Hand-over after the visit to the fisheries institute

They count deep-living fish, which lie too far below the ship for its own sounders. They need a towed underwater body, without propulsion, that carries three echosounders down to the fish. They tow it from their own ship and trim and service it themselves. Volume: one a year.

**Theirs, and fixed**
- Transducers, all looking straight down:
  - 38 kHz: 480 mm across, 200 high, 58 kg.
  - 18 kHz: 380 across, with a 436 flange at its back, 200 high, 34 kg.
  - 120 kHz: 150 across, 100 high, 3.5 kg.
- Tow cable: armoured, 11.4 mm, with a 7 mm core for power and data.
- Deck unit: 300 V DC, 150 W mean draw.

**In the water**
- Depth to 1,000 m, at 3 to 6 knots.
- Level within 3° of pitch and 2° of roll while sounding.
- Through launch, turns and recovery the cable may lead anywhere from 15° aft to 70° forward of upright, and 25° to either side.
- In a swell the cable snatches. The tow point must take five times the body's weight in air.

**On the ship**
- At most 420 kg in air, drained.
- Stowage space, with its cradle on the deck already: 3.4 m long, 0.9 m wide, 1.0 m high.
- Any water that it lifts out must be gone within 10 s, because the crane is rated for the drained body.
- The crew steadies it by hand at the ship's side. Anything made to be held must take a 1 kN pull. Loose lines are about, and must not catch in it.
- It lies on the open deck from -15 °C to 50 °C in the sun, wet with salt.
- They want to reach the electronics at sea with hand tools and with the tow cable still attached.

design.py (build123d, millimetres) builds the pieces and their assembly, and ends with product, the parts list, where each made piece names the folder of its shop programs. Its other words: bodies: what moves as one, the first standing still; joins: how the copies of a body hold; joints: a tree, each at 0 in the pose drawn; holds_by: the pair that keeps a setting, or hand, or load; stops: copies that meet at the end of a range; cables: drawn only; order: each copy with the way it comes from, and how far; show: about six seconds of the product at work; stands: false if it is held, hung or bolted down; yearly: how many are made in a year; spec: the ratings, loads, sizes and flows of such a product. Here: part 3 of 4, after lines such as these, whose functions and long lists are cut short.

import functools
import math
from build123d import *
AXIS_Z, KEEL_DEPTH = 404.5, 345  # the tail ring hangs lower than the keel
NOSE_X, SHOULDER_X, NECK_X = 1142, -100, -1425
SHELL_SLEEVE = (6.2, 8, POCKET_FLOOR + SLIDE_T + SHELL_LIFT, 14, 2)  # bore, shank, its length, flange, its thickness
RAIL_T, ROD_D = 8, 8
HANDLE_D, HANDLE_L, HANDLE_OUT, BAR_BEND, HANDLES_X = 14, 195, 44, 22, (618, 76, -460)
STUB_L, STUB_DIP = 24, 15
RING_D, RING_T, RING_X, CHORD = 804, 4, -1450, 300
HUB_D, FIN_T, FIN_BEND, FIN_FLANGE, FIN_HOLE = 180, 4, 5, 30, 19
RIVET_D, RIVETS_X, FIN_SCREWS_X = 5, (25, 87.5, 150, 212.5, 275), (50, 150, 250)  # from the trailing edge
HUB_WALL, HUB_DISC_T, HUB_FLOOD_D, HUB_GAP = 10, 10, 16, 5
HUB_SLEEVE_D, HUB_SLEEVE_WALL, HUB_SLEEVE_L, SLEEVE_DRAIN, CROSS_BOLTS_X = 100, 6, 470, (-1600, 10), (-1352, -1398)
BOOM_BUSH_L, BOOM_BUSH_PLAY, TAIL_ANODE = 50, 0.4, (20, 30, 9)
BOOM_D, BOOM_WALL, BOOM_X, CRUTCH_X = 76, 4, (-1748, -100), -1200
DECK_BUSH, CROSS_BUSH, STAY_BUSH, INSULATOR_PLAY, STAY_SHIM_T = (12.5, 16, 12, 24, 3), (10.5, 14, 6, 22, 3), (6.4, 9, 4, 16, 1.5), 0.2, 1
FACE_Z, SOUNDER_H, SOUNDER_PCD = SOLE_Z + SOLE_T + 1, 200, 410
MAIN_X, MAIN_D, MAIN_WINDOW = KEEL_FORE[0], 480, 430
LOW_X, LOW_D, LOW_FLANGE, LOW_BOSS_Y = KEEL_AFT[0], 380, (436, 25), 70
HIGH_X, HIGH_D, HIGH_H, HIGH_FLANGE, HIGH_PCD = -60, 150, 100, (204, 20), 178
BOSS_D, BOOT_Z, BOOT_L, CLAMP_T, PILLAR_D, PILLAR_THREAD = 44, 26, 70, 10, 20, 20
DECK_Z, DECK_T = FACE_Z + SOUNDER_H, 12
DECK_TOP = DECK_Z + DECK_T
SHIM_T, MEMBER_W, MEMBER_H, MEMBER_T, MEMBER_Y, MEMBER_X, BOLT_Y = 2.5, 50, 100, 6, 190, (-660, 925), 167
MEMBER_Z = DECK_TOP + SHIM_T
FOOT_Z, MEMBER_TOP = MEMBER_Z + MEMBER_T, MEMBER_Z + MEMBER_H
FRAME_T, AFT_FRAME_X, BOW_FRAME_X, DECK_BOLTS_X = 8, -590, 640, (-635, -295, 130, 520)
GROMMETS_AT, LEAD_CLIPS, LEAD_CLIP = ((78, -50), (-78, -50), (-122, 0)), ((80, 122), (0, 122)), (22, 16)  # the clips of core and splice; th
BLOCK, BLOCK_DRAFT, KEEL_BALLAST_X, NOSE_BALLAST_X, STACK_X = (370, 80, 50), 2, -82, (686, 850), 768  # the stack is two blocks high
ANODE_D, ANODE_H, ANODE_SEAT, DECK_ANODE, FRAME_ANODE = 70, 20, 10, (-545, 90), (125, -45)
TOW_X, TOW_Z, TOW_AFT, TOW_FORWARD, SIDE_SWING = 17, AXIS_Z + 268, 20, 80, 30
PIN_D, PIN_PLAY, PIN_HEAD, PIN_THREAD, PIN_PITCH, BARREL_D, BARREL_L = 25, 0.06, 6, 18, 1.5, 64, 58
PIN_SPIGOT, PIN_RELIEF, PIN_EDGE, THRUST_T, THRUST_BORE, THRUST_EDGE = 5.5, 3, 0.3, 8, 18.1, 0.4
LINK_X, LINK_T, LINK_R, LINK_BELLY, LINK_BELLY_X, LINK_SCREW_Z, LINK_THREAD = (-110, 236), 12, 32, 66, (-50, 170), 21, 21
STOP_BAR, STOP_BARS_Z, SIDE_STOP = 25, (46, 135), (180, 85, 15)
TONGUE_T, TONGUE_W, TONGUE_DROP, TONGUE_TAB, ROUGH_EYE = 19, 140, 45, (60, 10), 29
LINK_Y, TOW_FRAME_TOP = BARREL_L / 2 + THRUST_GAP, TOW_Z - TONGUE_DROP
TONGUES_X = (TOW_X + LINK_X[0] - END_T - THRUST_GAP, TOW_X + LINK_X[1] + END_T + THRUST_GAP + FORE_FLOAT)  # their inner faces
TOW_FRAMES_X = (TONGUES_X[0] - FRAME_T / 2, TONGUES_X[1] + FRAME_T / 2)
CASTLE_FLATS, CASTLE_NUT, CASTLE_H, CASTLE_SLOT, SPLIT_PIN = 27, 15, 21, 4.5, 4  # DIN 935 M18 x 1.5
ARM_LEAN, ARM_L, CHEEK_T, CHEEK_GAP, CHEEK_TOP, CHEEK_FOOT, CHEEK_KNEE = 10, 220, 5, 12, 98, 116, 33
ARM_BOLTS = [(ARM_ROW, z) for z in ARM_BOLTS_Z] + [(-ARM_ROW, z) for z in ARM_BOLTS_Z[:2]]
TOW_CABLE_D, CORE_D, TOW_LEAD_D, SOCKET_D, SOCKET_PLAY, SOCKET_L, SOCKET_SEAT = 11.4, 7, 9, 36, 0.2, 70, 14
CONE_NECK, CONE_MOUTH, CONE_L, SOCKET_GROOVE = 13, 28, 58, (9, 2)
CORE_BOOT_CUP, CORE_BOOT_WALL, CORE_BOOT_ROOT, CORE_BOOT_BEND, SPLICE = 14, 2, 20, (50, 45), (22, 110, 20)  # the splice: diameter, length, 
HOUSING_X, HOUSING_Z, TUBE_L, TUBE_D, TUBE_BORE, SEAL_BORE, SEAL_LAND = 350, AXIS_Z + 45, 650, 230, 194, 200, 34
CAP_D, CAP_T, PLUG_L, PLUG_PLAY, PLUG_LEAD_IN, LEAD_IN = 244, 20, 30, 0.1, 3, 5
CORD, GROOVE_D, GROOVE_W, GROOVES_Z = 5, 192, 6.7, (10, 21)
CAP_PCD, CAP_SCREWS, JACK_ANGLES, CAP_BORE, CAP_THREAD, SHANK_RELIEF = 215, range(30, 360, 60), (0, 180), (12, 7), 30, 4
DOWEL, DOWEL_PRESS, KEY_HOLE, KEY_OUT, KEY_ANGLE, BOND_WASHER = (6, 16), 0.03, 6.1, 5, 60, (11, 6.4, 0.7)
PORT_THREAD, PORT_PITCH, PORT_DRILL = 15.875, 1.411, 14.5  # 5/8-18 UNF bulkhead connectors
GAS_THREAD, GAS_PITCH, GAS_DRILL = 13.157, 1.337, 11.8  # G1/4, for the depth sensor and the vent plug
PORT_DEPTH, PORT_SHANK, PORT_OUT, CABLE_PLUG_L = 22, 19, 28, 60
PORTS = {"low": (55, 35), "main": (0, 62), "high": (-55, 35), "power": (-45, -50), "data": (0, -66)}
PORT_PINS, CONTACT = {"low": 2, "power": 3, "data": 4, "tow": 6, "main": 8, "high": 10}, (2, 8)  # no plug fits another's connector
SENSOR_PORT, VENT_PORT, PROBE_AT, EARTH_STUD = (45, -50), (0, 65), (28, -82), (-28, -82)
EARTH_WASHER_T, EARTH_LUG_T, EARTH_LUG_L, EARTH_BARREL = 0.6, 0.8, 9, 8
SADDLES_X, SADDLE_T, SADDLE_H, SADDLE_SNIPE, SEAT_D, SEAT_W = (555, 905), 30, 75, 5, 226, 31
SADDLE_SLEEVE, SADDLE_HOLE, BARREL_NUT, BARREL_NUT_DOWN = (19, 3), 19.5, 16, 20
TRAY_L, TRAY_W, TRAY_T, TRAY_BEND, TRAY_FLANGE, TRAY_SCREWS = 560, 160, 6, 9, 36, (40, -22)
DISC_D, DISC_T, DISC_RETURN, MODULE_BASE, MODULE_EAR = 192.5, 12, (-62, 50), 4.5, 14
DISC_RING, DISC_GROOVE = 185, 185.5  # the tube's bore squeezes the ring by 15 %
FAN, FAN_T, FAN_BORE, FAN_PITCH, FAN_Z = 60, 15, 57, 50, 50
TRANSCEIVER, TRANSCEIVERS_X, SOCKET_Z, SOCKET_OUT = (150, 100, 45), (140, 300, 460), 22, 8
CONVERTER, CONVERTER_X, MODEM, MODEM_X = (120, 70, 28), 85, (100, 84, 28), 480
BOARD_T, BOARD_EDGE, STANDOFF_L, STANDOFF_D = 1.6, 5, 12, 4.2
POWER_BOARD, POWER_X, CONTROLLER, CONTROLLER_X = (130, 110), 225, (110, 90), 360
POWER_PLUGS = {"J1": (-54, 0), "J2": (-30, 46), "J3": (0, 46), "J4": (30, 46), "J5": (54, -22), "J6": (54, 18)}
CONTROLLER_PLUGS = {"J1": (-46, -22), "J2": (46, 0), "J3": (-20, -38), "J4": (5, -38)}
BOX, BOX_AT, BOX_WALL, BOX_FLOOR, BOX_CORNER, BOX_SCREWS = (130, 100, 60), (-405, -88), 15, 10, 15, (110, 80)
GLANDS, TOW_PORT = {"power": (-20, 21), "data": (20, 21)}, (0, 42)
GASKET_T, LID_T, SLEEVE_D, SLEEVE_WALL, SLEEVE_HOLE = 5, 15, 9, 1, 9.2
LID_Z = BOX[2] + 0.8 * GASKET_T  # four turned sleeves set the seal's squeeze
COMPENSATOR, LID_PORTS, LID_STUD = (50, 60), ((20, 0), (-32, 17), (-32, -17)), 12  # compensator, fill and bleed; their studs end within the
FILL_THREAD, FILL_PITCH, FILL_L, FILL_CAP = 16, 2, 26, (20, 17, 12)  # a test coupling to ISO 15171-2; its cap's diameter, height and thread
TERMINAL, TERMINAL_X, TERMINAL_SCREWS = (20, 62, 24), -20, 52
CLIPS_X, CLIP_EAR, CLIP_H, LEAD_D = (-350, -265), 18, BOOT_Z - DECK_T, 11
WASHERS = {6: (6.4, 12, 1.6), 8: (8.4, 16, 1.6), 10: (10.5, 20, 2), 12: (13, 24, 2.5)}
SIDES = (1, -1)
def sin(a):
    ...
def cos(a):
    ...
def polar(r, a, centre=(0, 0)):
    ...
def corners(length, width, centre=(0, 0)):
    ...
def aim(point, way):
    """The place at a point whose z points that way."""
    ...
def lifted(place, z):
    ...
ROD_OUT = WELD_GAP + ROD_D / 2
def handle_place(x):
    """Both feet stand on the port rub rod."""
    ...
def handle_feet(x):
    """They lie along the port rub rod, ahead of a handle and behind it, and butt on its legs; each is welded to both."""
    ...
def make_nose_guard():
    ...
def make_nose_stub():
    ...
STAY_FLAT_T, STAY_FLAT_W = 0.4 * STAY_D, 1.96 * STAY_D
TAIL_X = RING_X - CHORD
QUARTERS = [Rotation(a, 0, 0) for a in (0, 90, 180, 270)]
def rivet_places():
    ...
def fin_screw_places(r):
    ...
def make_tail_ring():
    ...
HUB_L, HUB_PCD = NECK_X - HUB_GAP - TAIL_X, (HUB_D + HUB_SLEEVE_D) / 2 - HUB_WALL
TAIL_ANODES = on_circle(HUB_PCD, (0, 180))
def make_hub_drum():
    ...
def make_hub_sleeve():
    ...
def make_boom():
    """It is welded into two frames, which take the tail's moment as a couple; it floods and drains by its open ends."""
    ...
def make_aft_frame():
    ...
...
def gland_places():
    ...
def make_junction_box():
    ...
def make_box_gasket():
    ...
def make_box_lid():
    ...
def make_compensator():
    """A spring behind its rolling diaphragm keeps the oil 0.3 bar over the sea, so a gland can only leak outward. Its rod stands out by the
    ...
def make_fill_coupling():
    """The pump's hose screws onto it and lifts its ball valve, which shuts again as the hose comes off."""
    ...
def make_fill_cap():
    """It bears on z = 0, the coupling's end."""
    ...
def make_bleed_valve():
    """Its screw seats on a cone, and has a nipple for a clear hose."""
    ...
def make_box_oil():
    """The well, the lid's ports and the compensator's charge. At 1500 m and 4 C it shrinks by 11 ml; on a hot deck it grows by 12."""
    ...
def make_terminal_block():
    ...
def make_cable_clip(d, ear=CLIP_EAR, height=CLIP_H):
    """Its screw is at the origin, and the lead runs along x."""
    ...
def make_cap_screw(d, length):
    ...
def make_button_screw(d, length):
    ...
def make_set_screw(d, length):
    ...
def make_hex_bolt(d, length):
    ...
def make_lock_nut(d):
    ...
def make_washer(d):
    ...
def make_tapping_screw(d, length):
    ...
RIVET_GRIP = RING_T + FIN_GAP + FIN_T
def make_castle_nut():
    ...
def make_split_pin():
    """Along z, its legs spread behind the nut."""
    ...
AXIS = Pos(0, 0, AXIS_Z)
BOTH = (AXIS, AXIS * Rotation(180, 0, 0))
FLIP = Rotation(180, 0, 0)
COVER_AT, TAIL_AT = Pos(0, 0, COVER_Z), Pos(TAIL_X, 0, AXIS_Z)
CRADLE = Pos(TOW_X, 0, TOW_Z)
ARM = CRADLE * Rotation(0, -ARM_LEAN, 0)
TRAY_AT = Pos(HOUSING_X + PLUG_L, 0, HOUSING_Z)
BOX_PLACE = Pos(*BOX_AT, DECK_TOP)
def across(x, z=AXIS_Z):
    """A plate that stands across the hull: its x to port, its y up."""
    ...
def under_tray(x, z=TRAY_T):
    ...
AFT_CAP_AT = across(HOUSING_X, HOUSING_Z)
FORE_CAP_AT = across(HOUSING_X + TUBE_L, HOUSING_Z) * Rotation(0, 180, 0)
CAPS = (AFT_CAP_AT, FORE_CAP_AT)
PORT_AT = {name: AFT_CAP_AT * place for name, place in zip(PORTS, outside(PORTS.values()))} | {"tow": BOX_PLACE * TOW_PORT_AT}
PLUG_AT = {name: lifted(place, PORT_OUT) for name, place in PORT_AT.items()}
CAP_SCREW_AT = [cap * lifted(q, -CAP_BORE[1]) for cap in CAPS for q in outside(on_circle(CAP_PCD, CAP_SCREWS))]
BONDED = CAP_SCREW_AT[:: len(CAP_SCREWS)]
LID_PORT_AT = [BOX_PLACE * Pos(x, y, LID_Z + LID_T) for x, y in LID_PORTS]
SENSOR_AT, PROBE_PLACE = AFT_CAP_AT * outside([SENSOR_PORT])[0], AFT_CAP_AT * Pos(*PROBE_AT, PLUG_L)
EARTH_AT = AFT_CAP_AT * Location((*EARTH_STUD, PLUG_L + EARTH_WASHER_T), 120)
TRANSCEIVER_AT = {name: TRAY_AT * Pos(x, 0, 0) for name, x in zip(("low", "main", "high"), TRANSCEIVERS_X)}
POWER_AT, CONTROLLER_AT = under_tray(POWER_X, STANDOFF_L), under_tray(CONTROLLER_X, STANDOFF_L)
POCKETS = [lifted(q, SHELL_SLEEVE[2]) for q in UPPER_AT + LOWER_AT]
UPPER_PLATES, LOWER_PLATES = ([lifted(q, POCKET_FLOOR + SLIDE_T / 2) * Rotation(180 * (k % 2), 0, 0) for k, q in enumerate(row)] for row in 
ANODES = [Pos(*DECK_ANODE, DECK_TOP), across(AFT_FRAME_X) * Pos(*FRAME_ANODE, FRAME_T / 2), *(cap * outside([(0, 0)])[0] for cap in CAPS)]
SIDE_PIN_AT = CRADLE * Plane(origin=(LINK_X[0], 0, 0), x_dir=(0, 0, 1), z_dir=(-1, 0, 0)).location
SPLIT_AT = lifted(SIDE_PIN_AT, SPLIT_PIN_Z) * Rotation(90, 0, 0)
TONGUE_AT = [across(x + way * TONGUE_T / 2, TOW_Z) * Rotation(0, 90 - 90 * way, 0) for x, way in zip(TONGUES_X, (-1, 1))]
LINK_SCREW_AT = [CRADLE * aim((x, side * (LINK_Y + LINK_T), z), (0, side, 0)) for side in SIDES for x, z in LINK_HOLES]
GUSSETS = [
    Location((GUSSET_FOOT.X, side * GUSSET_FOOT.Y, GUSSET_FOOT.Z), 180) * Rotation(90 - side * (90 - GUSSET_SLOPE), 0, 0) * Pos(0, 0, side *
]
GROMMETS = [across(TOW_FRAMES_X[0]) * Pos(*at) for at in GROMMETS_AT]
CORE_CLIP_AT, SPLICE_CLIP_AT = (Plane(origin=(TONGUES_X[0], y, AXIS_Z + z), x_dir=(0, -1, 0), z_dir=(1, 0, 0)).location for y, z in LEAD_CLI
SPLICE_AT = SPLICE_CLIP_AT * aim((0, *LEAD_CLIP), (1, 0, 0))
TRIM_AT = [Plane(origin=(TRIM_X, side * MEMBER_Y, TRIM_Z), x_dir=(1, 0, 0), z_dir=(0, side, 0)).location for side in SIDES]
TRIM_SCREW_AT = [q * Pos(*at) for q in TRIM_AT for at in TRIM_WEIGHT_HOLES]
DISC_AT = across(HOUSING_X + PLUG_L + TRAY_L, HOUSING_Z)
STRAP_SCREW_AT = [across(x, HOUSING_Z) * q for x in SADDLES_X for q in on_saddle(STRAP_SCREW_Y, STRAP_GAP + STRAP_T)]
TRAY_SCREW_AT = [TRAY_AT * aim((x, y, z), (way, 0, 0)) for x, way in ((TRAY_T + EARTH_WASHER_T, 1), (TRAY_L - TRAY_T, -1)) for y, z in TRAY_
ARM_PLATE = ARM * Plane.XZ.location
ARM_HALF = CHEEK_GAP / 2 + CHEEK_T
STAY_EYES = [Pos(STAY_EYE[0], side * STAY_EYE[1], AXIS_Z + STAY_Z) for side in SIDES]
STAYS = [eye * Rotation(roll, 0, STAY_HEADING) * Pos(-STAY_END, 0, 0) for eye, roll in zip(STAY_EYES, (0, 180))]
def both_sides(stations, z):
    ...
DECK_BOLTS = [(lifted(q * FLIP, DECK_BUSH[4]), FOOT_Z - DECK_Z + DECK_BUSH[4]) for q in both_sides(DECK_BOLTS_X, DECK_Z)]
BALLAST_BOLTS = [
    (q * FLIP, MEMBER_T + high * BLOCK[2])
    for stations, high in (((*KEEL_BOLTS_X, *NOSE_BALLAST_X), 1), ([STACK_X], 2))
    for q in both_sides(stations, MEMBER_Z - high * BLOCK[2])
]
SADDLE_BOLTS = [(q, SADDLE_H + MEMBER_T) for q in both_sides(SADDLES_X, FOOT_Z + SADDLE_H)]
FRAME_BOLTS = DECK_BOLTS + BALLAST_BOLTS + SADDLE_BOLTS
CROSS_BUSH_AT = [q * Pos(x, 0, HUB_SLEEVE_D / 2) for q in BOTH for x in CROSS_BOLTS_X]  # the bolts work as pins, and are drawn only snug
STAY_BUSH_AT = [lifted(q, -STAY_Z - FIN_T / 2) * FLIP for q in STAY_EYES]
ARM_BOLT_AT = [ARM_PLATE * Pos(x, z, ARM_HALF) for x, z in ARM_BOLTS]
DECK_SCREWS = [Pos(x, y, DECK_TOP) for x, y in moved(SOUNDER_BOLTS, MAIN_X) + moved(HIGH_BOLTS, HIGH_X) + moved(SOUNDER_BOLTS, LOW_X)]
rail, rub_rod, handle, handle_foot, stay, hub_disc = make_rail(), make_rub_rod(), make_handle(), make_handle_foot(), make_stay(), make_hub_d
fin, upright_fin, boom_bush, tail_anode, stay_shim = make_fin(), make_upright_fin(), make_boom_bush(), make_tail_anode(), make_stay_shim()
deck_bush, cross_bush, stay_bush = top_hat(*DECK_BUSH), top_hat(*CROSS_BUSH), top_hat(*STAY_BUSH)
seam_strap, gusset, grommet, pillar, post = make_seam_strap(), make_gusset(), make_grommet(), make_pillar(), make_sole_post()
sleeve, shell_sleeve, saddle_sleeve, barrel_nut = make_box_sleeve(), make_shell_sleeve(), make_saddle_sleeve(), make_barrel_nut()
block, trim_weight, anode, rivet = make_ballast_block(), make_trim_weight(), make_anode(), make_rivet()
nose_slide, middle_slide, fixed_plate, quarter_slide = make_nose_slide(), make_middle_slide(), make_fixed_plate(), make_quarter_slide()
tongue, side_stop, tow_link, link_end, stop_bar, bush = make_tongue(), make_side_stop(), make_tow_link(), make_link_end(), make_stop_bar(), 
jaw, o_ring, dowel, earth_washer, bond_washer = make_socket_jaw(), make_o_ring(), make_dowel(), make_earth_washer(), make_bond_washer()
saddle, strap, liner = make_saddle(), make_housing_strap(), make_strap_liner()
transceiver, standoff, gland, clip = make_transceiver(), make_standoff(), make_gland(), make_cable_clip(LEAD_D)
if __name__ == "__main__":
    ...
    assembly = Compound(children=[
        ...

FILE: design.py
        *[q * fixed_plate for q in UPPER_PLATES[4:8] + LOWER_PLATES[4:6]],  # Fixed plate
        *[q * quarter_slide for q in UPPER_PLATES[8:] + LOWER_PLATES[6:]],  # Quarter slide
        *[q * shell_sleeve for q in POCKETS],  # Shell sleeve
        *[lifted(q, SHELL_SLEEVE[4]) * make_cap_screw(6, 35) for q in POCKETS],  # Shell screw
        *[q * rail for q in BOTH],  # Rail
        *[q * rub_rod for q in BOTH],  # Rub rod
        *[q * handle_place(x) * handle for q in BOTH for x in HANDLES_X],  # Handle
        *[q * foot * handle_foot for q in BOTH for x in HANDLES_X for foot in handle_feet(x)],  # Handle foot
        Location((NOSE_X, 0, AXIS_Z)) * make_nose_guard(),  # Nose guard-1
        lifted(aim((NOSE_X + ROD_OUT, 0, AXIS_Z), (cos(STUB_DIP), 0, -sin(STUB_DIP))), ROD_D / 2) * make_nose_stub(),  # Nose stub-1
        *[q * stay for q in STAYS],  # Stay
        *[lifted(q, STAY_FLAT_T / 2) * make_hex_bolt(6, 20) for q in STAY_EYES],  # Stay bolt
        *[lifted(q, -STAY_FLAT_T / 2 - STAY_SHIM_T) * stay_shim for q in STAY_EYES],  # Stay shim
        *[q * stay_bush for q in STAY_BUSH_AT],  # Stay bush
        *[lifted(q, STAY_BUSH[4]) * make_lock_nut(6) for q in STAY_BUSH_AT],  # Stay nut
        Location((0, MEMBER_Y, MEMBER_Z), 180) * make_port_member(),  # Port member-1
        Location((0, -MEMBER_Y, MEMBER_Z)) * make_starboard_member(),  # Starboard member-1
        across(AFT_FRAME_X) * make_aft_frame(),  # Aft frame-1
        across(TOW_FRAMES_X[0]) * make_aft_tow_frame(),  # Aft tow frame-1
        across(TOW_FRAMES_X[1]) * make_fore_tow_frame(),  # Fore tow frame-1
        *[q * gusset for q in GUSSETS],  # Gusset
        *[q * grommet for q in GROMMETS],  # Grommet
        across(BOW_FRAME_X) * make_bow_frame(),  # Bow frame-1
        across(CRUTCH_X) * make_boom_crutch(),  # Boom crutch-1
        *[q * tongue for q in TONGUE_AT],  # Tongue

        *[across(x + way * SIDE_STOP[2] / 2, TOW_Z) * side_stop for x, way in zip(TONGUES_X, SIDES)],  # Side stop
        Location((BOOM_X[0], 0, AXIS_Z)) * make_boom(),  # Boom-1
        *[q * cross_bush for q in CROSS_BUSH_AT],  # Cross bolt bush
        *[lifted(q, CROSS_BUSH[4]) * make_hex_bolt(10, 120) for q in CROSS_BUSH_AT[:2]],  # Cross bolt
        *[lifted(q, CROSS_BUSH[4]) * make_lock_nut(10) for q in CROSS_BUSH_AT[2:]],  # Boom nut
        TAIL_AT * make_hub_sleeve(),  # Hub sleeve-1
        *[across(TAIL_X + x) * boom_bush for x in (0, HUB_SLEEVE_L - BOOM_BUSH_L)],  # Boom bush
        *[across(TAIL_X + x) * hub_disc for x in (0, HUB_L - HUB_DISC_T)],  # Hub disc
        TAIL_AT * make_hub_drum(),  # Hub drum-1
        *[across(TAIL_X) * Pos(*at) * FLIP * tail_anode for at in TAIL_ANODES],  # Tail anode
        *[TAIL_AT * turn * upright_fin for turn in QUARTERS[::2]],  # Upright fin
        *[TAIL_AT * turn * fin for turn in QUARTERS[1::2]],  # Fin
        *[TAIL_AT * turn * q * make_button_screw(6, 16) for turn in QUARTERS for q in fin_screw_places(HUB_D / 2 + FIN_T)],  # Fin screw
        TAIL_AT * make_tail_ring(),  # Tail ring-1
        *[TAIL_AT * turn * q * rivet for turn in QUARTERS for q in rivet_places()],  # Rivet
        Location((0, 0, DECK_Z)) * make_deck(),  # Deck-1
        Location((MAIN_X, 0, FACE_Z), 180) * make_main_transducer(),  # Transducer 38 kHz-1
        Location((LOW_X, 0, FACE_Z)) * make_low_transducer(),  # Transducer 18 kHz-1
        Location((HIGH_X, 0, FACE_Z)) * make_high_transducer(),  # Transducer 120 kHz-1
        Location((LOW_X, 0, DECK_Z - LOW_FLANGE[1] - CLAMP_T)) * make_large_clamp_ring(),  # Large clamp ring-1
        Location((HIGH_X, 0, FACE_Z + HIGH_H - HIGH_FLANGE[1] - CLAMP_T)) * make_small_clamp_ring(),  # Small clamp ring-1
        *[Pos(x, y, FACE_Z + HIGH_H) * pillar for x, y in moved(HIGH_BOLTS, HIGH_X)],  # Pillar
        *[q * make_washer(10) for q in DECK_SCREWS],  # Deck washer
        *[lifted(q, WASHERS[10][2]) * make_cap_screw(10, 30) for q in DECK_SCREWS[:10]],  # Deck screw
        *[lifted(q, WASHERS[10][2]) * make_cap_screw(10, 50) for q in DECK_SCREWS[10:]],  # Ring screw
        *[Pos(x, y, FACE_Z + HIGH_H - HIGH_FLANGE[1] - CLAMP_T) * FLIP * make_cap_screw(10, 45) for x, y in moved(HIGH_BOLTS, HIGH_X)],  # Pillar screw
        *[q * make_washer(12) for q in both_sides(DECK_BOLTS_X, DECK_TOP)],  # Deck shim
        *[q * FLIP * deck_bush for q in both_sides(DECK_BOLTS_X, DECK_Z)],  # Deck bush
        *[q * FLIP * block for q in both_sides([KEEL_BALLAST_X], MEMBER_Z)],  # Ballast block
        *[Location((x, 0, MEMBER_Z - k * BLOCK[2]), 90) * FLIP * block for k, row in enumerate(((*NOSE_BALLAST_X, STACK_X), [STACK_X])) for x in row],  # Ballast block
        *[q * trim_weight for q in TRIM_AT],  # Trim weight
        *[q * make_washer(6) for q in TRIM_SCREW_AT],  # Trim washer
        *[lifted(q, WASHERS[6][2]) * make_cap_screw(6, 50) for q in TRIM_SCREW_AT],  # Trim screw
        *[q * make_washer(12) for q, _ in FRAME_BOLTS],  # Head washer
        *[lifted(q, WASHERS[12][2]) * make_hex_bolt(12, 45) for q, _ in DECK_BOLTS],  # Deck bolt
        *[lifted(q, WASHERS[12][2]) * make_hex_bolt(12, 80) for q, _ in BALLAST_BOLTS[:-2]],  # Ballast bolt
        *[lifted(q, WASHERS[12][2]) * make_hex_bolt(12, 130) for q, _ in BALLAST_BOLTS[-2:]],  # Trim bolt
        *[lifted(q, WASHERS[12][2]) * make_hex_bolt(12, 100) for q, _ in SADDLE_BOLTS],  # Saddle bolt
        *[lifted(q, -grip) * FLIP * make_lock_nut(12) for q, grip in FRAME_BOLTS],  # Frame nut
        *[q * anode for q in ANODES],  # Anode
        *[lifted(q, ANODE_SEAT) * make_cap_screw(8, 20) for q in ANODES],  # Anode screw
        BOX_PLACE * make_junction_box(),  # Junction box-1
        lifted(BOX_PLACE, BOX[2]) * make_box_gasket(),  # Box gasket-1
        lifted(BOX_PLACE, LID_Z) * make_box_lid(),  # Box lid-1
        LID_PORT_AT[0] * make_compensator(),  # Compensator-1
        LID_PORT_AT[1] * make_fill_coupling(),  # Fill coupling-1
        lifted(LID_PORT_AT[1], FILL_L) * make_fill_cap(),  # Fill cap-1
        LID_PORT_AT[2] * make_bleed_valve(),  # Bleed valve-1
        BOX_PLACE * make_box_oil(),  # Box oil-1
        *[BOX_PLACE * Pos(x, y, 0) * sleeve for x, y in corners(*BOX_SCREWS)],  # Box sleeve
        *[BOX_PLACE * Pos(x, y, LID_Z + LID_T) * make_cap_screw(6, 90) for x, y in corners(*BOX_SCREWS)],  # Box screw
        *[BOX_PLACE * q * gland for q in gland_places()],  # Gland
        BOX_PLACE * Pos(TERMINAL_X, 0, BOX_FLOOR) * make_terminal_block(),  # Terminal block-1
        *[BOX_PLACE * Pos(x, y, BOX_FLOOR + 3) * make_tapping_screw(2.9, 9.5) for x, y in TERMINAL_HOLES],  # Terminal screw
        *[Pos(x, y, DECK_TOP) * clip for x, y in CLIPS],  # Cable clip
        CORE_CLIP_AT * make_cable_clip(CORE_D, *LEAD_CLIP),  # Tow lead clip-1
        SPLICE_CLIP_AT * make_cable_clip(SPLICE[0], *LEAD_CLIP),  # Splice clip-1
        SPLICE_AT * make_splice(),  # Splice-1
        *[lifted(q, 2) * make_cap_screw(6, 10) for q in (*(Pos(x, y, DECK_TOP) for x, y in CLIPS), CORE_CLIP_AT, SPLICE_CLIP_AT)],  # Clip screw
        *[across(x, HOUSING_Z) * saddle for x in SADDLES_X],  # Saddle
        *[q * saddle_sleeve for q in both_sides(SADDLES_X, FOOT_Z)],  # Saddle sleeve
        *[Pos(x, y, HOUSING_Z + z) * barrel_nut for x in SADDLES_X for y, z in BARREL_NUTS],  # Barrel nut
        *[across(x, HOUSING_Z) * liner for x in SADDLES_X],  # Strap liner
        *[across(x, HOUSING_Z) * strap for x in SADDLES_X],  # Housing strap
        *[q * make_washer(8) for q in STRAP_SCREW_AT],  # Strap washer
        *[lifted(q, WASHERS[8][2]) * make_cap_screw(8, 40) for q in STRAP_SCREW_AT],  # Strap screw
        AFT_CAP_AT * make_housing_tube(),  # Housing tube-1
        AFT_CAP_AT * make_aft_cap(),  # Aft cap-1
        FORE_CAP_AT * make_fore_cap(),  # Fore cap-1
        *[lifted(q, z) * o_ring for q in CAPS for z in GROOVES_Z],  # O-ring
        *[q * bond_washer for q in BONDED],  # Bond washer
        *[lifted(q, BOND_WASHER[2] * (q in BONDED)) * make_cap_screw(6, 40) for q in CAP_SCREW_AT],  # Cap screw
        *[AFT_CAP_AT * lifted(q, -DOWEL[1] - 0.5) * dowel for q in tube_ends(JACK_ANGLES)],  # Jack dowel
        *[lifted(q, KEY_OUT - DOWEL[1]) * dowel for q in (AFT_CAP_AT * CAP_KEY, across(SADDLES_X[0], HOUSING_Z) * SADDLE_KEY)],  # Key dowel
        PORT_AT["tow"] * make_bulkhead_connector("tow"),  # Tow connector-1
        PORT_AT["power"] * make_bulkhead_connector("power"),  # Power connector-1
        PORT_AT["data"] * make_bulkhead_connector("data"),  # Data connector-1
        PORT_AT["low"] * make_bulkhead_connector("low"),  # Low band connector-1
        PORT_AT["main"] * make_bulkhead_connector("main"),  # Main band connector-1
        PORT_AT["high"] * make_bulkhead_connector("high"),  # High band connector-1
        PLUG_AT["tow"] * make_cable_plug("tow"),  # Tow plug-1
        PLUG_AT["power"] * make_cable_plug("power"),  # Power plug-1
        PLUG_AT["data"] * make_cable_plug("data"),  # Data plug-1
        PLUG_AT["low"] * make_cable_plug("low"),  # Low band plug-1
        PLUG_AT["main"] * make_cable_plug("main"),  # Main band plug-1
        PLUG_AT["high"] * make_cable_plug("high"),  # High band plug-1
        SENSOR_AT * make_depth_sensor(),  # Depth sensor-1
        FORE_CAP_AT * outside([VENT_PORT])[0] * make_vent_plug(),  # Vent plug-1
        PROBE_PLACE * make_leak_probe(),  # Leak probe-1
        *[lifted(q, -EARTH_WASHER_T) * earth_washer for q in (EARTH_AT, *TRAY_SCREW_AT[:2])],  # Earth lock washer
        EARTH_AT * make_earth_lug(),  # Earth lug-1
        lifted(EARTH_AT, EARTH_LUG_T) * make_cap_screw(5, 10),  # Earth screw-1
        TRAY_AT * make_tray(),  # Tray-1
        DISC_AT * make_tray_disc(),  # Tray disc-1
        lifted(DISC_AT, DISC_T / 2) * make_disc_ring(),  # Disc ring-1
        DISC_AT * Pos(0, FAN_Z, -FAN_T) * make_fan(),  # Fan-1
        *[DISC_AT * Pos(y, z, -FAN_T) * FLIP * make_cap_screw(4, 25) for y, z in FAN_HOLES],  # Fan screw
        *[q * make_cap_screw(5, 16) for q in TRAY_SCREW_AT],  # Tray screw
        *[q * transceiver for q in TRANSCEIVER_AT.values()],  # Transceiver
        under_tray(CONVERTER_X) * make_converter(),  # Converter-1
        under_tray(MODEM_X) * make_modem(),  # Modem-1
        *[TRAY_AT * Pos(x, y, MODULE_BASE) * make_cap_screw(4, 10) for x, y in UPPER_TAPS],  # Module screw
        *[TRAY_AT * Pos(x, y, -TRAY_T - MODULE_BASE) * FLIP * make_cap_screw(4, 10) for x, y in LOWER_TAPS],  # Module screw
        *[TRAY_AT * Pos(x, y, 0) * FLIP * standoff for x, y in STANDOFFS],  # Standoff
        POWER_AT * make_power_board(),  # Power board-1
        CONTROLLER_AT * make_controller_board(),  # Controller board-1
        *[TRAY_AT * Pos(x, y, -STANDOFF_L - BOARD_T) * FLIP * make_cap_screw(3, 8) for x, y in STANDOFFS],  # Board screw
        *[q * aim((0, 0, way * TONGUE_T / 2), (0, 0, -way)) * bush for q in TONGUE_AT for way in SIDES],  # Pin bush
        *[CRADLE * aim((0, side * LINK_Y, 0), (0, side, 0)) * bush for side in SIDES],  # Pin bush
        *[across(TOW_X + x, TOW_Z) * link_end for x in ENDS_X],  # Link end
        SIDE_PIN_AT * make_side_pin(),  # Side pin-1
        lifted(SIDE_PIN_AT, SIDE_GRIP) * make_pin_washer(),  # Pin washer-1
        lifted(SIDE_PIN_AT, SIDE_GRIP + THRUST_T) * make_castle_nut(),  # Castle nut-1
        SPLIT_AT * make_split_pin(),  # Split pin-1
        across(TOW_X + LINK_X[1], TOW_Z) * make_fore_pin(),  # Fore pin-1
        *[CRADLE * Location((0, side * (LINK_Y + LINK_T / 2), 0), (90, 0, 0)) * tow_link for side in SIDES],  # Tow link
        *[CRADLE * q * Rotation(90, 0, 0) * stop_bar for q in STOP_BARS],  # Stop bar
        *[q * make_cap_screw(10, 30) for q in LINK_SCREW_AT],  # Link screw
        ARM_PLATE * make_tow_pin(),  # Tow pin-1
        lifted(ARM_PLATE, (CHEEK_GAP + CHEEK_T) / 2) * make_cheek(),  # Cheek-1
        lifted(ARM_PLATE, -(CHEEK_GAP + CHEEK_T) / 2) * make_port_cheek(),  # Port cheek-1
        *[ARM_PLATE * Rotation(0, turn, 0) * jaw for turn in (0, 180)],  # Socket jaw
        ARM * make_termination(),  # Termination-1
        ARM * make_socket_resin(),  # Socket resin-1
        ARM * make_core_boot(),  # Core boot-1
        ARM * aim((SOCKET_R - SOCKET_GROOVE[1] + 16, 0, 0), (1, 0, 0)) * make_set_screw(8, 16),  # Socket screw-1
        ARM_PLATE * Pos(*ARM_BOLTS[2], -CHEEK_GAP / 2) * make_arm_spacer(),  # Arm spacer-1
        *[q * make_hex_bolt(10, 35) for q in ARM_BOLT_AT],  # Arm bolt
        *[lifted(q, -2 * ARM_HALF) * FLIP * make_lock_nut(10) for q in ARM_BOLT_AT],  # Arm nut
    ])

# ---------------------------------------------------------------- product

STEEL, PLATE_ALLOY, SHEET_ALLOY, ACETAL = "stainless steel 316", "aluminium 6061-T6", "aluminium 5052-H32", "acetal (POM)"
MADE = {
    ("ASA", "#f6b800 paint"): [
        "Fore cover", "Aft cover", "Belly", "Upper nose block", "Upper middle block", "Upper shoulder block", "Upper tail block",
        "Lower nose block", "Lower middle block", "Lower shoulder block", "Lower tail block",
    ],
    (STEEL, "stainless steel"): [
        "Rail", "Rub rod", "Handle", "Handle foot", "Nose guard", "Nose stub", "Stay", "Port member", "Starboard member", "Aft frame", "Aft tow frame", "Fore tow frame",
        "Bow frame", "Boom crutch", "Gusset", "Tongue", "Side stop", "Boom", "Large clamp ring", "Small clamp ring", "Housing strap", "Box sleeve", "Shell sleeve",
        "Saddle sleeve", "Trim weight", "Tow link", "Link end", "Stop bar", "Tow pin", "Side pin", "Fore pin", "Cheek", "Socket jaw", "Termination", "Arm spacer",
        "Port cheek", "Pin washer", "Fixed plate", "Nose slide", "Middle slide", "Quarter slide",
    ],
    (SHEET_ALLOY, "aluminium"): ["Fin", "Upright fin", "Tail ring", "Seam strap", "Tray"],
    (PLATE_ALLOY, "aluminium"): ["Hub sleeve", "Hub disc", "Hub drum"],
    (PLATE_ALLOY, "anodised aluminium"): ["Deck", "Pillar", "Box lid", "Housing tube", "Aft cap", "Fore cap"],
    (ACETAL, "white plastic"): ["Saddle", "Tray disc", "Sole post"],
    ("phenolic laminate", "brown plastic"): ["Boom bush"],
    ("phosphor bronze", "phosphor bronze"): ["Pin bush"],
    (ACETAL, "black plastic"): ["Junction box"],
    ("HDPE", "black plastic"): ["Sole"],
    ("cast iron", "dark grey paint"): ["Ballast block"],
    ("rubber NBR", "black rubber"): ["Box gasket"],
    ("rubber EPDM", "black rubber"): ["Strap liner"],
    ("FR4", "green plastic"): ["Power board", "Controller board"],
}
STANDARD = {
    "Sole screw": "TAPPING 4.2x22", "Post foot screw": "ISO10642 M8x35", "Post washer": "ISO7089 M8", "Post screw": "ISO4762 M8x35",
    "Seam screw": "ISO7380 M4x10", "Shell screw": "ISO4762 M6x35",
    "Stay bolt": "ISO4017 M6x20", "Stay nut": "ISO7040 M6", "Cross bolt": "ISO4017 M10x120", "Boom nut": "ISO7040 M10", "Fin screw": "ISO7380 M6x16",
    "Deck washer": "ISO7089 M10", "Deck screw": "ISO4762 M10x30", "Ring screw": "ISO4762 M10x50", "Pillar screw": "ISO4762 M10x45",
    "Head washer": "ISO7089 M12", "Deck bolt": "ISO4017 M12x45", "Ballast bolt": "ISO4017 M12x80", "Trim bolt": "ISO4017 M12x130",
    "Saddle bolt": "ISO4017 M12x100", "Frame nut": "ISO7040 M12", "Trim washer": "ISO7089 M6", "Trim screw": "ISO4762 M6x50", "Strap washer": "ISO7089 M8",
    "Strap screw": "ISO4762 M8x40", "Anode screw": "ISO4762 M8x20", "Box screw": "ISO4762 M6x90", "Terminal screw": "TAPPING 2.9x9.5",
    "Clip screw": "ISO4762 M6x10", "Cap screw": "ISO4762 M6x40", "Jack dowel": "ISO2338 6x16", "Key dowel": "ISO2338 6x16",
    "Tray screw": "ISO4762 M5x16", "Earth screw": "ISO4762 M5x10",
    "Module screw": "ISO4762 M4x10", "Fan screw": "ISO4762 M4x25", "Standoff": "STANDOFF M3x12", "Board screw": "ISO4762 M3x8",
    "Link screw": "ISO4762 M10x30", "Socket screw": "ISO4026 M8x16", "Arm bolt": "ISO4017 M10x35", "Arm nut": "ISO7040 M10",
}


def thread(male, d, pitch, z0, z1, at=(0, 0)):
    return {"male": male, "d": d, "pitch": pitch, "from": [*at, z0], "to": [*at, z1]}


def unit(name, finish, grams, material, *threads):
    return {"bought": name, "finish": finish, "grams": grams, "material": material, "threads": list(threads)}


def pin_thread():
    *_, (_, start), _, _, (_, end) = side_pin_profile()
    return [thread(True, PIN_THREAD, PIN_PITCH, end, start)]


def insulator(sizes, grams):
    return unit("isolating flanged bush {} x {} x {}, flange {} x {}, glass-epoxy G10".format(*sizes), "green plastic", grams, "FR4")


PORT_NAMES = {"tow": "Tow", "power": "Power", "data": "Data", "low": "Low band", "main": "Main band", "high": "High band"}
GAS_SHANK, LID_SHANK = (thread(True, GAS_THREAD, GAS_PITCH, 0, -length) for length in (PORT_SHANK, LID_STUD))
pieces = {name: {"folder": name.lower().replace(" ", "_"), "material": material, "finish": finish} for (material, finish), names in MADE.items() for name in names}
pieces["Side pin"]["threads"] = pin_thread()
pieces |= {name: {"bought": size, "material": STEEL, "finish": "stainless steel"} for name, size in STANDARD.items()}
pieces |= {
    "Rivet": {"bought": f"RIVET {RIVET_D}x{RIVET_GRIP:g}", "material": SHEET_ALLOY, "finish": "aluminium"},
    "Deck shim": unit("isolating washer 13 x 24 x 2.5, glass-epoxy G10", "green plastic", 1.5, "FR4"),
    "Stay shim": unit("isolating washer 6.4 x 16 x 1, glass-epoxy G10", "green plastic", 0.3, "FR4"),
    "Deck bush": insulator(DECK_BUSH, 3.5),
    "Cross bolt bush": insulator(CROSS_BUSH, 2.4),
    "Stay bush": insulator(STAY_BUSH, 0.7),
    "O-ring": {"bought": "ORING 191x5", "material": "rubber NBR"},
    "Disc ring": {"bought": f"ORING {DISC_RING}x{CORD}", "material": "rubber NBR"},
    "Gland": {"bought": "GLAND M16"},
    "Transducer 38 kHz": unit(
        "split-beam transducer 38 kHz, 7 deg, 2000 W pulse, rated 1500 m", "#9c2a1c plastic", 58000, "polyurethane",
        *(thread(False, 10, 1.5, SOUNDER_H, SOUNDER_H - 22, at) for at in SOUNDER_BOLTS),
    ),
    "Transducer 18 kHz": unit("transducer 18 kHz, 17 deg, 1000 W pulse, rated 1500 m", "#9c2a1c plastic", 34000, "polyurethane"),
    "Transducer 120 kHz": unit("split-beam transducer 120 kHz, 7 deg, 500 W pulse, rated 1500 m", "#9c2a1c plastic", 3500, "polyurethane"),
    "Transceiver": unit("echosounder transceiver module, 4 channels, 24 V 35 W", "#2d5c9a paint", 800, "aluminium"),
    "Converter": unit("isolated DC-DC converter 300 V to 24 V 200 W, with input fuse and current limit", "black paint", 420, "aluminium"),
    "Modem": unit("SHDSL telemetry modem with Ethernet switch and serial port, 12 V 5 W", "grey paint", 240, "aluminium"),
    "Fan": unit("fan 60 x 60 x 15, 24 V 2 W", "black plastic", 40, "PBT-GF30"),
    "Grommet": unit("open grommet, bore 38, for a 50 hole in 8 plate", "black rubber", 20, "rubber EPDM"),
    "Depth sensor": unit("pressure transmitter 0 to 160 bar, G1/4, 12 V, 4 to 20 mA, with face seal", "stainless steel", 110, STEEL, GAS_SHANK),
    "Vent plug": unit("vent plug G1/4 with face seal", "stainless steel", 45, STEEL, GAS_SHANK),
    "Fill coupling": unit(
        "self-sealing test coupling M16 x 2 with ball check valve, G1/4, with face seal", "stainless steel", 55, STEEL,
        LID_SHANK, thread(True, FILL_THREAD, FILL_PITCH, FILL_L, FILL_L - FILL_CAP[2] - 3),
    ),
    "Fill cap": unit("sealing cap M16 x 2 for a test coupling", "stainless steel", 22, STEEL, thread(False, FILL_THREAD, FILL_PITCH, -FILL_CAP[2], 0)),
    "Bleed valve": unit("bleed valve G1/4 with hose nipple and face seal", "stainless steel", 42, STEEL, LID_SHANK),
    "Compensator": unit("spring-loaded oil compensator with indicator rod, 50 ml, 0.3 bar, G1/4, with face seal", "black plastic", 190, ACETAL, LID_SHANK),
    "Box oil": unit("silicone oil, poured, 0.37 l", "clear", 355, "silicone oil"),
    "Socket resin": unit("socketing resin, poured", "grey plastic", 31, "epoxy resin"),
    "Core boot": unit("moulded bend relief boot, 45 deg, for a 36 mm shell and 7 mm cable", "black rubber", 15, "rubber CR"),
    "Splice": unit("moulded in-line subsea cable splice, 6 cores, 600 V, rated 300 bar", "black rubber", 45, "polyurethane"),
    "Barrel nut": unit("barrel nut M8, 16 x 30", "stainless steel", 42, STEEL, thread(False, 8, 1.25, BARREL_NUT / 2, -BARREL_NUT / 2)),
    "Bond washer": unit("serrated lock washer DIN 6798 A 6.4", "stainless steel", 0.4, STEEL),
    "Earth lock washer": unit("serrated lock washer DIN 6798 A 5.3", "stainless steel", 0.3, STEEL),
    "Earth lug": unit("crimp ring terminal M5, 1.5 mm2, angled", "copper", 1, "copper"),
    "Leak probe": unit("self-adhesive leak probe", "blue plastic", 2, "ABS"),
    "Anode": unit("zinc disc anode 70 x 20", "zinc", 440, "zinc"),
    "Tail anode": unit("zinc rod anode 20 x 30, with M8 stud", "zinc", 70, "zinc", thread(True, 8, 1.25, 0, -TAIL_ANODE[2])),
    "Terminal block": unit("terminal block, 6 ways, 600 V 15 A", "grey plastic", 45, "PA6"),
    "Cable clip": unit("cushioned P-clip for 11 mm cable", "black rubber", 12, STEEL),
    "Tow lead clip": unit("cushioned P-clip for 7 mm cable", "black rubber", 11, STEEL),
    "Splice clip": unit("cushioned P-clip for 22 mm cable", "black rubber", 18, STEEL),
    "Castle nut": unit("castle nut DIN 935 M18x1.5", "stainless steel", 55, STEEL, thread(False, PIN_THREAD, PIN_PITCH, 0, CASTLE_NUT)),
    "Split pin": unit("split pin ISO 1234 4 x 36", "stainless steel", 4, STEEL) | {"set": True},
}
for port, name in PORT_NAMES.items():
    pieces[f"{name} connector"] = unit(
        f"wet-mate bulkhead connector, {PORT_PINS[port]} pins, keyed, 5/8-18 UNF, 600 V 10 A, with face seal", "stainless steel", 120, STEEL,
        thread(True, PORT_THREAD, PORT_PITCH, 0, -PORT_SHANK), thread(True, 24, 2, PORT_OUT, 12),
    )
    pieces[f"{name} plug"] = unit(f"wet-mate cable plug, {PORT_PINS[port]} sockets, keyed, with locking sleeve", "#c0281e plastic", 50, ACETAL, thread(False, 24, 2, -14, 0))


def copies(name, first, last=None):
    """So many from the first on, or those from first to last."""
    return [f"{name}-{k}" for k in (range(first, last + 1) if last else range(1, first + 1))]


def joined(how, ones, others):
    return [[a, b, how] for a in ones for b in others]


def paired(how, ones, others):
    return [[a, b, how] for a, b in zip(ones, others)]


def way_of(place):
    return list(Plane(place).z_dir)


def put(names, way=None, travel=0):
    return {"put": [names] if isinstance(names, str) else names, **({"from": list(way), "travel": travel} if way else {})}


def put_each(name, places, travel):
    """Each copy comes in along its own axis."""
    return [put(copy, way_of(place), travel) for copy, place in zip(copies(name, len(places)), places)]


def group(name, *steps):
    return {"group": name, "steps": list(steps)}


ABOVE, BELOW, AHEAD, ASTERN, PORT, STARBOARD = (0, 0, 1), (0, 0, -1), (1, 0, 0), (-1, 0, 0), (0, 1, 0), (0, -1, 0)
ARM_UP, ARM_DOWN, ARM_AHEAD, ARM_ASTERN = way_of(ARM), way_of(ARM * FLIP), list(Plane(ARM).x_dir), list(-Plane(ARM).x_dir)
MEMBERS, TOW_FRAMES = ["Port member-1", "Starboard member-1"], ["Aft tow frame-1", "Fore tow frame-1"]
CROSS_FRAMES = ["Aft frame-1", *TOW_FRAMES, "Bow frame-1"]
BACKING = {
    "Fore cover-1": copies("Upper nose block", 2) + copies("Upper middle block", 4),
    "Aft cover-1": copies("Upper middle block", 5, 6) + copies("Upper shoulder block", 2) + copies("Upper tail block", 2),
    "Belly-1": copies("Lower nose block", 2) + copies("Lower middle block", 4) + copies("Lower shoulder block", 2) + copies("Lower tail block", 2),
}

PLATES = {
    "Fore cover-1": copies("Nose slide", 2) + copies("Middle slide", 2) + copies("Fixed plate", 2),
    "Aft cover-1": copies("Fixed plate", 3, 4) + copies("Quarter slide", 4),
    "Belly-1": copies("Nose slide", 3, 4) + copies("Middle slide", 3, 4) + copies("Fixed plate", 5, 6) + copies("Quarter slide", 5, 8),
}
CHEEKS = ["Cheek-1", "Port cheek-1"]

joins = [
    # TIG welds; those of the rub rod lie in its flare, and are dressed flush
    *joined("weld", CROSS_FRAMES, MEMBERS),
    *joined("weld", [*CROSS_FRAMES, "Boom crutch-1"], copies("Rail", 2)),
    *paired("weld", copies("Tongue", 2), TOW_FRAMES),
    *paired("weld", copies("Side stop", 2), TOW_FRAMES),
    *joined("weld", copies("Gusset", 2), ["Tongue-1", "Aft tow frame-1"]),
    *paired("weld", copies("Gusset", 2), MEMBERS),
    *joined("weld", ["Boom-1"], ["Aft tow frame-1", "Aft frame-1", "Boom crutch-1"]),
    ["Rail-1", "Rail-2", "weld"],
    *paired("weld", copies("Rub rod", 2), copies("Rail", 2)),
    *joined("weld", ["Rub rod-1"], [*copies("Handle", 3), *copies("Handle foot", 6), "Stay-1", "Nose guard-1", "Nose stub-1"]),
    *joined("weld", ["Rub rod-2"], [*copies("Handle", 4, 6), *copies("Handle foot", 7, 12), "Stay-2", "Nose guard-1"]),
    *paired("weld", [handle for handle in copies("Handle", 6) for _ in SIDES], copies("Handle foot", 12)),
    *joined("weld", copies("Hub disc", 2), ["Hub sleeve-1", "Hub drum-1"]),
    *joined("weld", ["Tow pin-1"], CHEEKS),
    *paired("weld", ["Side pin-1", "Fore pin-1"], copies("Link end", 2)),
    # methacrylate adhesive
    *joined("glue", ["Fore cover-1"], copies("Seam strap", 2)),
    *([shell, block, "glue"] for shell, blocks in BACKING.items() for block in blocks),
    *(join for shell, blocks in BACKING.items() for join in paired("glue", blocks, PLATES[shell])),
    # epoxy
    *joined("glue", ["Hub sleeve-1"], copies("Boom bush", 2)),
    *joined("glue", ["Socket resin-1", "Core boot-1"], ["Termination-1"]),
    # self-adhesive backs
    *paired("glue", copies("Strap liner", 2), copies("Housing strap", 2)),
    ["Leak probe-1", "Aft cap-1", "glue"],
    # the straps' screws draw the liners onto the tube
    *joined("clamp", copies("Strap liner", 2), ["Housing tube-1"]),
    ["Splice clip-1", "Splice-1", "clamp"],
    *joined("press", ["Housing tube-1"], copies("Jack dowel", 4)),
    *paired("press", ["Housing tube-1", "Saddle-1"], copies("Key dowel", 2)),
    *joined("press", ["Tray-1"], copies("Standoff", len(STANDOFFS))),
    *paired("press", ["Tongue-1", "Tongue-1", "Tongue-2", "Tongue-2", *copies("Tow link", 2)], copies("Pin bush", 6)),
    *joined("snap", ["Aft tow frame-1"], copies("Grommet", 3)),
    *joined("press", ["Aft cap-1"], copies("O-ring", 2)),
    *joined("press", ["Fore cap-1"], copies("O-ring", 3, 4)),
    ["Tray disc-1", "Disc ring-1", "press"],
]


def spot(place, point, way, body="hull"):
    """A cable's point and heading, given in the coordinates of a place."""
    at = (place * Pos(*point)).position
    return [body, list(at), list(((place * Pos(*(Vector(point) + Vector(way)))).position - at).normalized())]


def free(point, way):
    """Heights are from the hull's axis."""
    return spot(AXIS, point, way)


def on_tray(point, way):
    return spot(TRAY_AT, point, way)


def into_plug(name):
    return spot(PLUG_AT[name], (0, 0, CABLE_PLUG_L - 14), BELOW)


def through_cap(place):
    return [spot(place, (0, 0, z), BELOW) for z in (-PORT_SHANK, -CAP_T - PLUG_L - 5)]


def socket(place, size, where, out):
    x, side = where
    return spot(place, (x, side * (size[1] / 2 + SOCKET_OUT), SOCKET_Z), (0, side if out else -side, 0))


def header(place, at, out):
    """Straight up from a board's plug, or down into it."""
    points = [spot(place, (*at, BOARD_T + z), ABOVE if out else BELOW) for z in (0, 14)]
    return points if out else points[::-1]


def from_terminal(y, z):
    return spot(BOX_PLACE, (TERMINAL_X + TERMINAL[0] / 2, 0.7 * y, min(z, BOX_FLOOR + TERMINAL[2] - 5)), AHEAD)


def from_box(name):
    y, z = GLANDS[name]
    return [from_terminal(y, z), *(spot(BOX_PLACE, (x, y, z), AHEAD) for x in (BOX[0] / 2 - GLAND_DRILL, BOX[0] / 2 + 28))]


def through_grommet(k, way, aside=0):
    return free((GROMMETS[k] * Pos(aside, 0, 0)).position - Vector(0, 0, AXIS_Z), way)


def round_the_bend(start, end):
    """A half circle astern, from a lead-out up to the plug above it."""
    r = (end[2] - start[2]) / 2
    return [free((start[0] - r * sin(a), 0, start[2] + r - r * cos(a)), (-cos(a), 0, sin(a))) for a in range(0, 181, 45)]


def round_the_tray(x, name, which):
    """From under the tray at x, up past its starboard edge, into a transceiver."""
    end = TRANSCEIVERS_X[list(TRANSCEIVER_AT).index(name)] + TRANSCEIVER_SOCKETS[which][0]
    way, y = math.copysign(1, end - x), -TRAY_W / 2 - 8
    lane = [on_tray((x + way * 24, y, -18), (way, 0, 0.3)), on_tray((end - way * 24, y, 14), (way, 0, 0.3))] if abs(end - x) > 70 else [on_tray(((x + end) / 2, y, -5), (end - x, 0, 50))]
    return [*lane, socket(TRANSCEIVER_AT[name], TRANSCEIVER, TRANSCEIVER_SOCKETS[which], False)]


def to_transceiver(name, *over):
    place = TRANSCEIVER_AT[name]
    x = TRANSCEIVER_SOCKETS["transducer"][0]
    return [*through_cap(PORT_AT[name]), *over, spot(place, (x - 24, 78, 28), AHEAD), socket(place, TRANSCEIVER, TRANSCEIVER_SOCKETS["transducer"], False)]


def cable(d, finish, *points):
    return {"d": d, "finish": finish, "through": list(points)}


def fan_lead(finish, way):
    (x, y), apart = POWER_PLUGS["J6"], 1.25 * way
    lane = [on_tray((305, -y - apart, -52), AHEAD), on_tray((500, -30 - apart, -54), (1, -0.3, 0)), on_tray((538 - apart, -88, -10), (0.1, 0, 1))]
    return cable(1.5, finish, *header(POWER_AT, (x, y + apart), True), *lane, on_tray((TRAY_L - FAN_T / 2 - apart, -FAN / 2, FAN_Z), PORT))


BOOT_AT = DECK_Z + BOOT_Z - AXIS_Z
CONVERTER_AT, MODEM_AT = under_tray(CONVERTER_X), under_tray(MODEM_X)

# Supply. The deck unit, with the emergency stop and the insulation monitor, stays aboard the ship; its stop cuts the 300 V.
#   300 V DC, 0.5 A, isolated: the tow cable's core, moulded splice, tow lead and its plug, junction box, power lead, fused converter; the third core earths the housing to the ship
#   24 V, limited to 8.3 A by the converter: power board (pulse bank with bleed resistor), interlock relay, three transceivers at 1.5 A, each behind a 3 A fuse;
#   controller (J5) and fan (J6) are always on, behind a resettable fuse of their own
#   12 V, 0.5 A and 3.3 V, 0.05 A: regulators of the controller board; 12 V feeds the modem and the depth sensor
# Signals. Each transducer reaches its own transceiver, each transceiver the modem's switch, and the modem the tow cable by the data lead.
#   The depth sensor (J3, JST XH) and the leak probe (J4, JST PH) go to the controller, which also reads pitch, roll and temperature on its own board,
#   and closes the relay only under water.
# Each of these cables has all its cores in one sheath; only the fan's two leads and the earth wire run singly.
cables = [
    # The tow cable's core runs unbroken through socket and boot; its bight, from there to the clip, is long enough for both whole swings
    cable(
        CORE_D, "black rubber", spot(ARM, (0, 0, SOCKET_TAIL + CONE_L), BELOW, "arm"),
        *(spot(ARM * along_boot(share).location, (0, 0, 0), ABOVE, "arm") for share in (0, 1)),
        free((95, 50, 125), (0.2, 1, -0.5)), free((30, 145, 100), (-1, 0.3, 0)), free((-55, 145, 100), (-1, -0.3, 0)),
        spot(CORE_CLIP_AT, (-10, *LEAD_CLIP), AHEAD), spot(SPLICE_AT, (0, 0, -SPLICE[1] / 2), ABOVE),
    ),
    cable(TOW_LEAD_D, "black rubber", spot(SPLICE_AT, (0, 0, SPLICE[1] / 2), ABOVE), free((-40, -145, 55), (0, -0.1, -1)), through_grommet(2, ASTERN), into_plug("tow")),
    cable(5, "grey plastic", from_terminal(*TOW_PORT), spot(PORT_AT["tow"], (0, 0, -PORT_SHANK), ABOVE)),
    cable(9, "black rubber", *from_box("power"), through_grommet(1, (1, 0.1, 0.15), -6), free((130, -64, -20), (1, 0.15, 0.15)), into_plug("power")),
    cable(9, "black rubber", *from_box("data"), through_grommet(1, (1, 0.05, 0.1), 6), free((130, -45, -36), (1, 0.35, 0.1)), into_plug("data")),
    # The transducers' leads bend at a radius of 100 or more
    cable(LEAD_D, "black rubber", *round_the_bend((MAIN_X - BOOT_L, 0, BOOT_AT), (0, 0, HOUSING_Z + PORTS["main"][1] - AXIS_Z)), into_plug("main")),
    cable(
        LEAD_D, "black rubber", free((LOW_X + BOOT_L, LOW_BOSS_Y, BOOT_AT), AHEAD), free((CLIPS_X[1] + 10, LOW_BOSS_Y, BOOT_AT), AHEAD),
        through_grommet(0, (1, 0, 0.5)), into_plug("low"),
    ),
    cable(
        LEAD_D, "black rubber", free((HIGH_X, 0, FACE_Z + HIGH_H + BOOT_L / 2 - AXIS_Z), ABOVE), free((14, -30, -52), (1, -0.3, 0.75)),
        free((130, -55, 42), (1, -0.05, 0.65)), into_plug("high"),
    ),
    cable(4, "red plastic", *through_cap(PORT_AT["power"]), on_tray((52, -66, -32), (1, 0, 0.3)), socket(CONVERTER_AT, CONVERTER, CONVERTER_SOCKETS["in"], False)),
    cable(
        4, "red plastic", socket(CONVERTER_AT, CONVERTER, CONVERTER_SOCKETS["out"], True), on_tray((128, 62, -36), (1, 0, -0.6)), on_tray((158, 22, -48), (0.5, -1, 0)),
        *header(POWER_AT, POWER_PLUGS["J1"], False),
    ),
    *(
        cable(3, "red plastic", *header(POWER_AT, POWER_PLUGS[plug], True), on_tray((POWER_X + POWER_PLUGS[plug][0], -62, -42), STARBOARD), *round_the_tray(POWER_X + POWER_PLUGS[plug][0], name, "supply"))
        for name, plug in zip(TRANSCEIVER_AT, ("J2", "J3", "J4"))
    ),
    *(cable(3, "blue plastic", socket(MODEM_AT, MODEM, MODEM_SOCKETS[name], True), *round_the_tray(MODEM_X + MODEM_SOCKETS[name][0], name, "network")) for name in TRANSCEIVER_AT),
    cable(5, "grey plastic", *to_transceiver("low")),
    cable(5, "grey plastic", *to_transceiver("main", on_tray((170, 55, 56), (1, 0.35, -0.1)))),
    cable(5, "grey plastic", *to_transceiver("high", on_tray((80, -38, 58), (1, 0.3, 0.1)), on_tray((330, 55, 56), (1, 0.35, -0.1)))),
    cable(3, "blue plastic", *through_cap(PORT_AT["data"]), on_tray((380, 0, -72), AHEAD), on_tray((482, 68, -38), (1, 0.1, 0.6)), socket(MODEM_AT, MODEM, MODEM_SOCKETS["line"], False)),
    cable(3, "orange plastic", *header(POWER_AT, POWER_PLUGS["J5"], True), on_tray((296, 22, -43), AHEAD), *header(CONTROLLER_AT, CONTROLLER_PLUGS["J1"], False)),
    cable(
        3, "orange plastic", *header(CONTROLLER_AT, CONTROLLER_PLUGS["J2"], True), on_tray((410, 22, -44), (0.2, 1, 0)), on_tray((441, 69, -30), (1, 0.1, 0.3)),
        socket(MODEM_AT, MODEM, MODEM_SOCKETS["controller"], False),
    ),
    *(fan_lead(finish, way) for finish, way in (("red plastic", -1), ("black plastic", 1))),
    cable(3, "white plastic", *through_cap(SENSOR_AT), on_tray((160, 42, -64), AHEAD), on_tray((305, 38, -62), AHEAD), *header(CONTROLLER_AT, CONTROLLER_PLUGS["J3"], False)),
    cable(2, "white plastic", spot(PROBE_PLACE, (0, 0, 5), ABOVE), on_tray((320, 30, -76), AHEAD), *header(CONTROLLER_AT, CONTROLLER_PLUGS["J4"], False)),
    cable(
        2, "green plastic", *(spot(AFT_CAP_AT, (*polar(4.5, -60, PORTS["power"]), z), ABOVE) for z in (PORT_SHANK - CAP_T, PLUG_L + 10)),
        spot(EARTH_AT, (20.5, 0, 21), ASTERN), spot(EARTH_AT, (EARTH_LUG_L, 0, EARTH_BARREL), BELOW),
    ),
]

FIN_WAYS = [turn * aim((0, 0, 0), ABOVE) for turn in QUARTERS]
HOUSING_PORTS = [PORT_NAMES[port] for port in PORTS]


def put_plates(shell, places):
    """Each slides into its pocket from outside."""
    return [put(copy, Plane(place).x_dir, 30) for copy, place in zip(PLATES[shell], places)]


def under_gusset(nuts):
    """They come in from astern, along the side members."""
    return {"put": nuts, "path": [[0, 0, 28], [-200, 0, 0], [0, 0, 320]]}


order = [
    # the welded frame
    put(MEMBERS),
    put(CROSS_FRAMES, ABOVE, MEMBER_H),
    put("Boom-1", ASTERN, 520),
    put(copies("Tongue", 2), ABOVE, 20),
    put("Side stop-1", AHEAD, 20),
    put("Side stop-2", ASTERN, 20),
    put(copies("Gusset", 2), ASTERN, 40),
    put("Rail-1", ABOVE, 40),
    put("Rail-2", ABOVE, 40),
    put("Boom crutch-1", BELOW, 30),
    put("Rub rod-1", ABOVE, 20),
    put("Rub rod-2", ABOVE, 20),
    put([*copies("Handle", 6), *copies("Stay", 2), "Nose guard-1"], ABOVE, 30),
    put(copies("Handle foot", 12), ABOVE, 30),
    put("Nose stub-1", (cos(STUB_DIP), 0, -sin(STUB_DIP)), 15),
    put(copies("Grommet", 3), AHEAD, 20),
    # the tail
    group(
        "tail",
        put("Hub sleeve-1"), put("Hub disc-2", AHEAD, 170), put("Hub drum-1", ASTERN, HUB_L + 10), put("Hub disc-1", ASTERN, 20),
        put(["Boom bush-1", *copies("Tail anode", 2)], ASTERN, 60), put("Boom bush-2", AHEAD, 60),
        put(copies("Cross bolt bush", 2), ABOVE, 15), put(copies("Cross bolt bush", 3, 4), BELOW, 15),
        *put_each("Upright fin", FIN_WAYS[::2], 30), *put_each("Fin", FIN_WAYS[1::2], 30), put(copies("Stay bush", 2), BELOW, 15),
        *put_each("Fin screw", [turn * q for turn in QUARTERS for q in fin_screw_places(HUB_D / 2)], 20),
        put("Tail ring-1", ASTERN, CHORD + 10),
        *put_each("Rivet", [turn * q for turn in QUARTERS for q in rivet_places()], 20),
    ),
    put("@tail", ASTERN, HUB_SLEEVE_L + 10),
    put(copies("Cross bolt", 2), ABOVE, 450),
    put(copies("Boom nut", 2), BELOW, 350),
    put(copies("Stay shim", 2), ASTERN, 40),
    put(copies("Stay bolt", 2), ABOVE, 30),
    put(copies("Stay nut", 2), BELOW, 20),
    # the deck with its transducers and the junction box
    group(
        "high transducer",
        put("Transducer 120 kHz-1"), put("Small clamp ring-1", BELOW, HIGH_H), put(copies("Pillar", 4), ABOVE, 20), put(copies("Pillar screw", 4), BELOW, 50),
    ),
    group(
        "junction box",
        put("Junction box-1"), put(["Tow connector-1", *copies("Gland", 2)], AHEAD, 25), put("Terminal block-1", ABOVE, 55), put(copies("Terminal screw", 2), ABOVE, 55),
    ),
    group(
        "deck",
        put("Deck-1"), put(["Transducer 38 kHz-1", "Transducer 18 kHz-1"], BELOW, 60), put("@high transducer", BELOW, 30), put("Large clamp ring-1", BELOW, SOUNDER_H),
        put(copies("Deck washer", len(DECK_SCREWS)), ABOVE, 10), put(copies("Deck screw", 10) + copies("Ring screw", 6), ABOVE, 55),
        put([*copies("Sole post", 4), *copies("Deck bush", 8)], BELOW, 20), put(copies("Post washer", 4), ABOVE, 10), put(copies("Post screw", 4), ABOVE, 40),
        put("@junction box", ABOVE, 50), put(["Anode-1", *copies("Cable clip", 2), *copies("Deck shim", 8)], ABOVE, 20),
        put(copies("Box sleeve", 4), ABOVE, 65), put("Box gasket-1", ABOVE, 10), put("Box lid-1", ABOVE, 10),
        put([*copies("Box screw", 4), *copies("Clip screw", 2), "Anode screw-1"], ABOVE, 95),
        put(["Compensator-1", "Fill coupling-1", "Bleed valve-1"], ABOVE, 25),
        # Oil is pumped in at the coupling until it leaves the bleed valve clear of air; that is shut, and 30 ml more charge the compensator
        put("Box oil-1") | {"in_place": "poured"}, put("Fill cap-1", ABOVE, 20),
    ),
    put("@deck", BELOW, 180),
    put(copies("Head washer", 8), BELOW, 10),
    put(copies("Deck bolt", 8), BELOW, 50),
    under_gusset(copies("Frame nut", 3, 4)),
    put(copies("Frame nut", 2) + copies("Frame nut", 5, 8), ABOVE, 30),
    put("Anode-2", AHEAD, 15),
    put("Anode screw-2", AHEAD, 30),
    # the pressure housing
    group(
        "tray",
        put("Tray-1"), put(copies("Standoff", 8), ABOVE, 15), put("Tray disc-1", AHEAD, 15), put(copies("Tray screw", 3, 4), ASTERN, 20),
        put("Disc ring-1", AHEAD, 15), put("Fan-1", ASTERN, 10), put(copies("Fan screw", 4), ASTERN, 30),
    ),
    group("fore cap", put("Fore cap-1"), put(copies("O-ring", 3, 4), ASTERN, 40), put(["Vent plug-1", "Anode-4"], AHEAD, 25), put("Anode screw-4", AHEAD, 30)),
    group("tube", put("Housing tube-1"), put([*copies("Jack dowel", 2), "Key dowel-1"], ASTERN, 20), put(copies("Jack dowel", 3, 4), AHEAD, 20)),
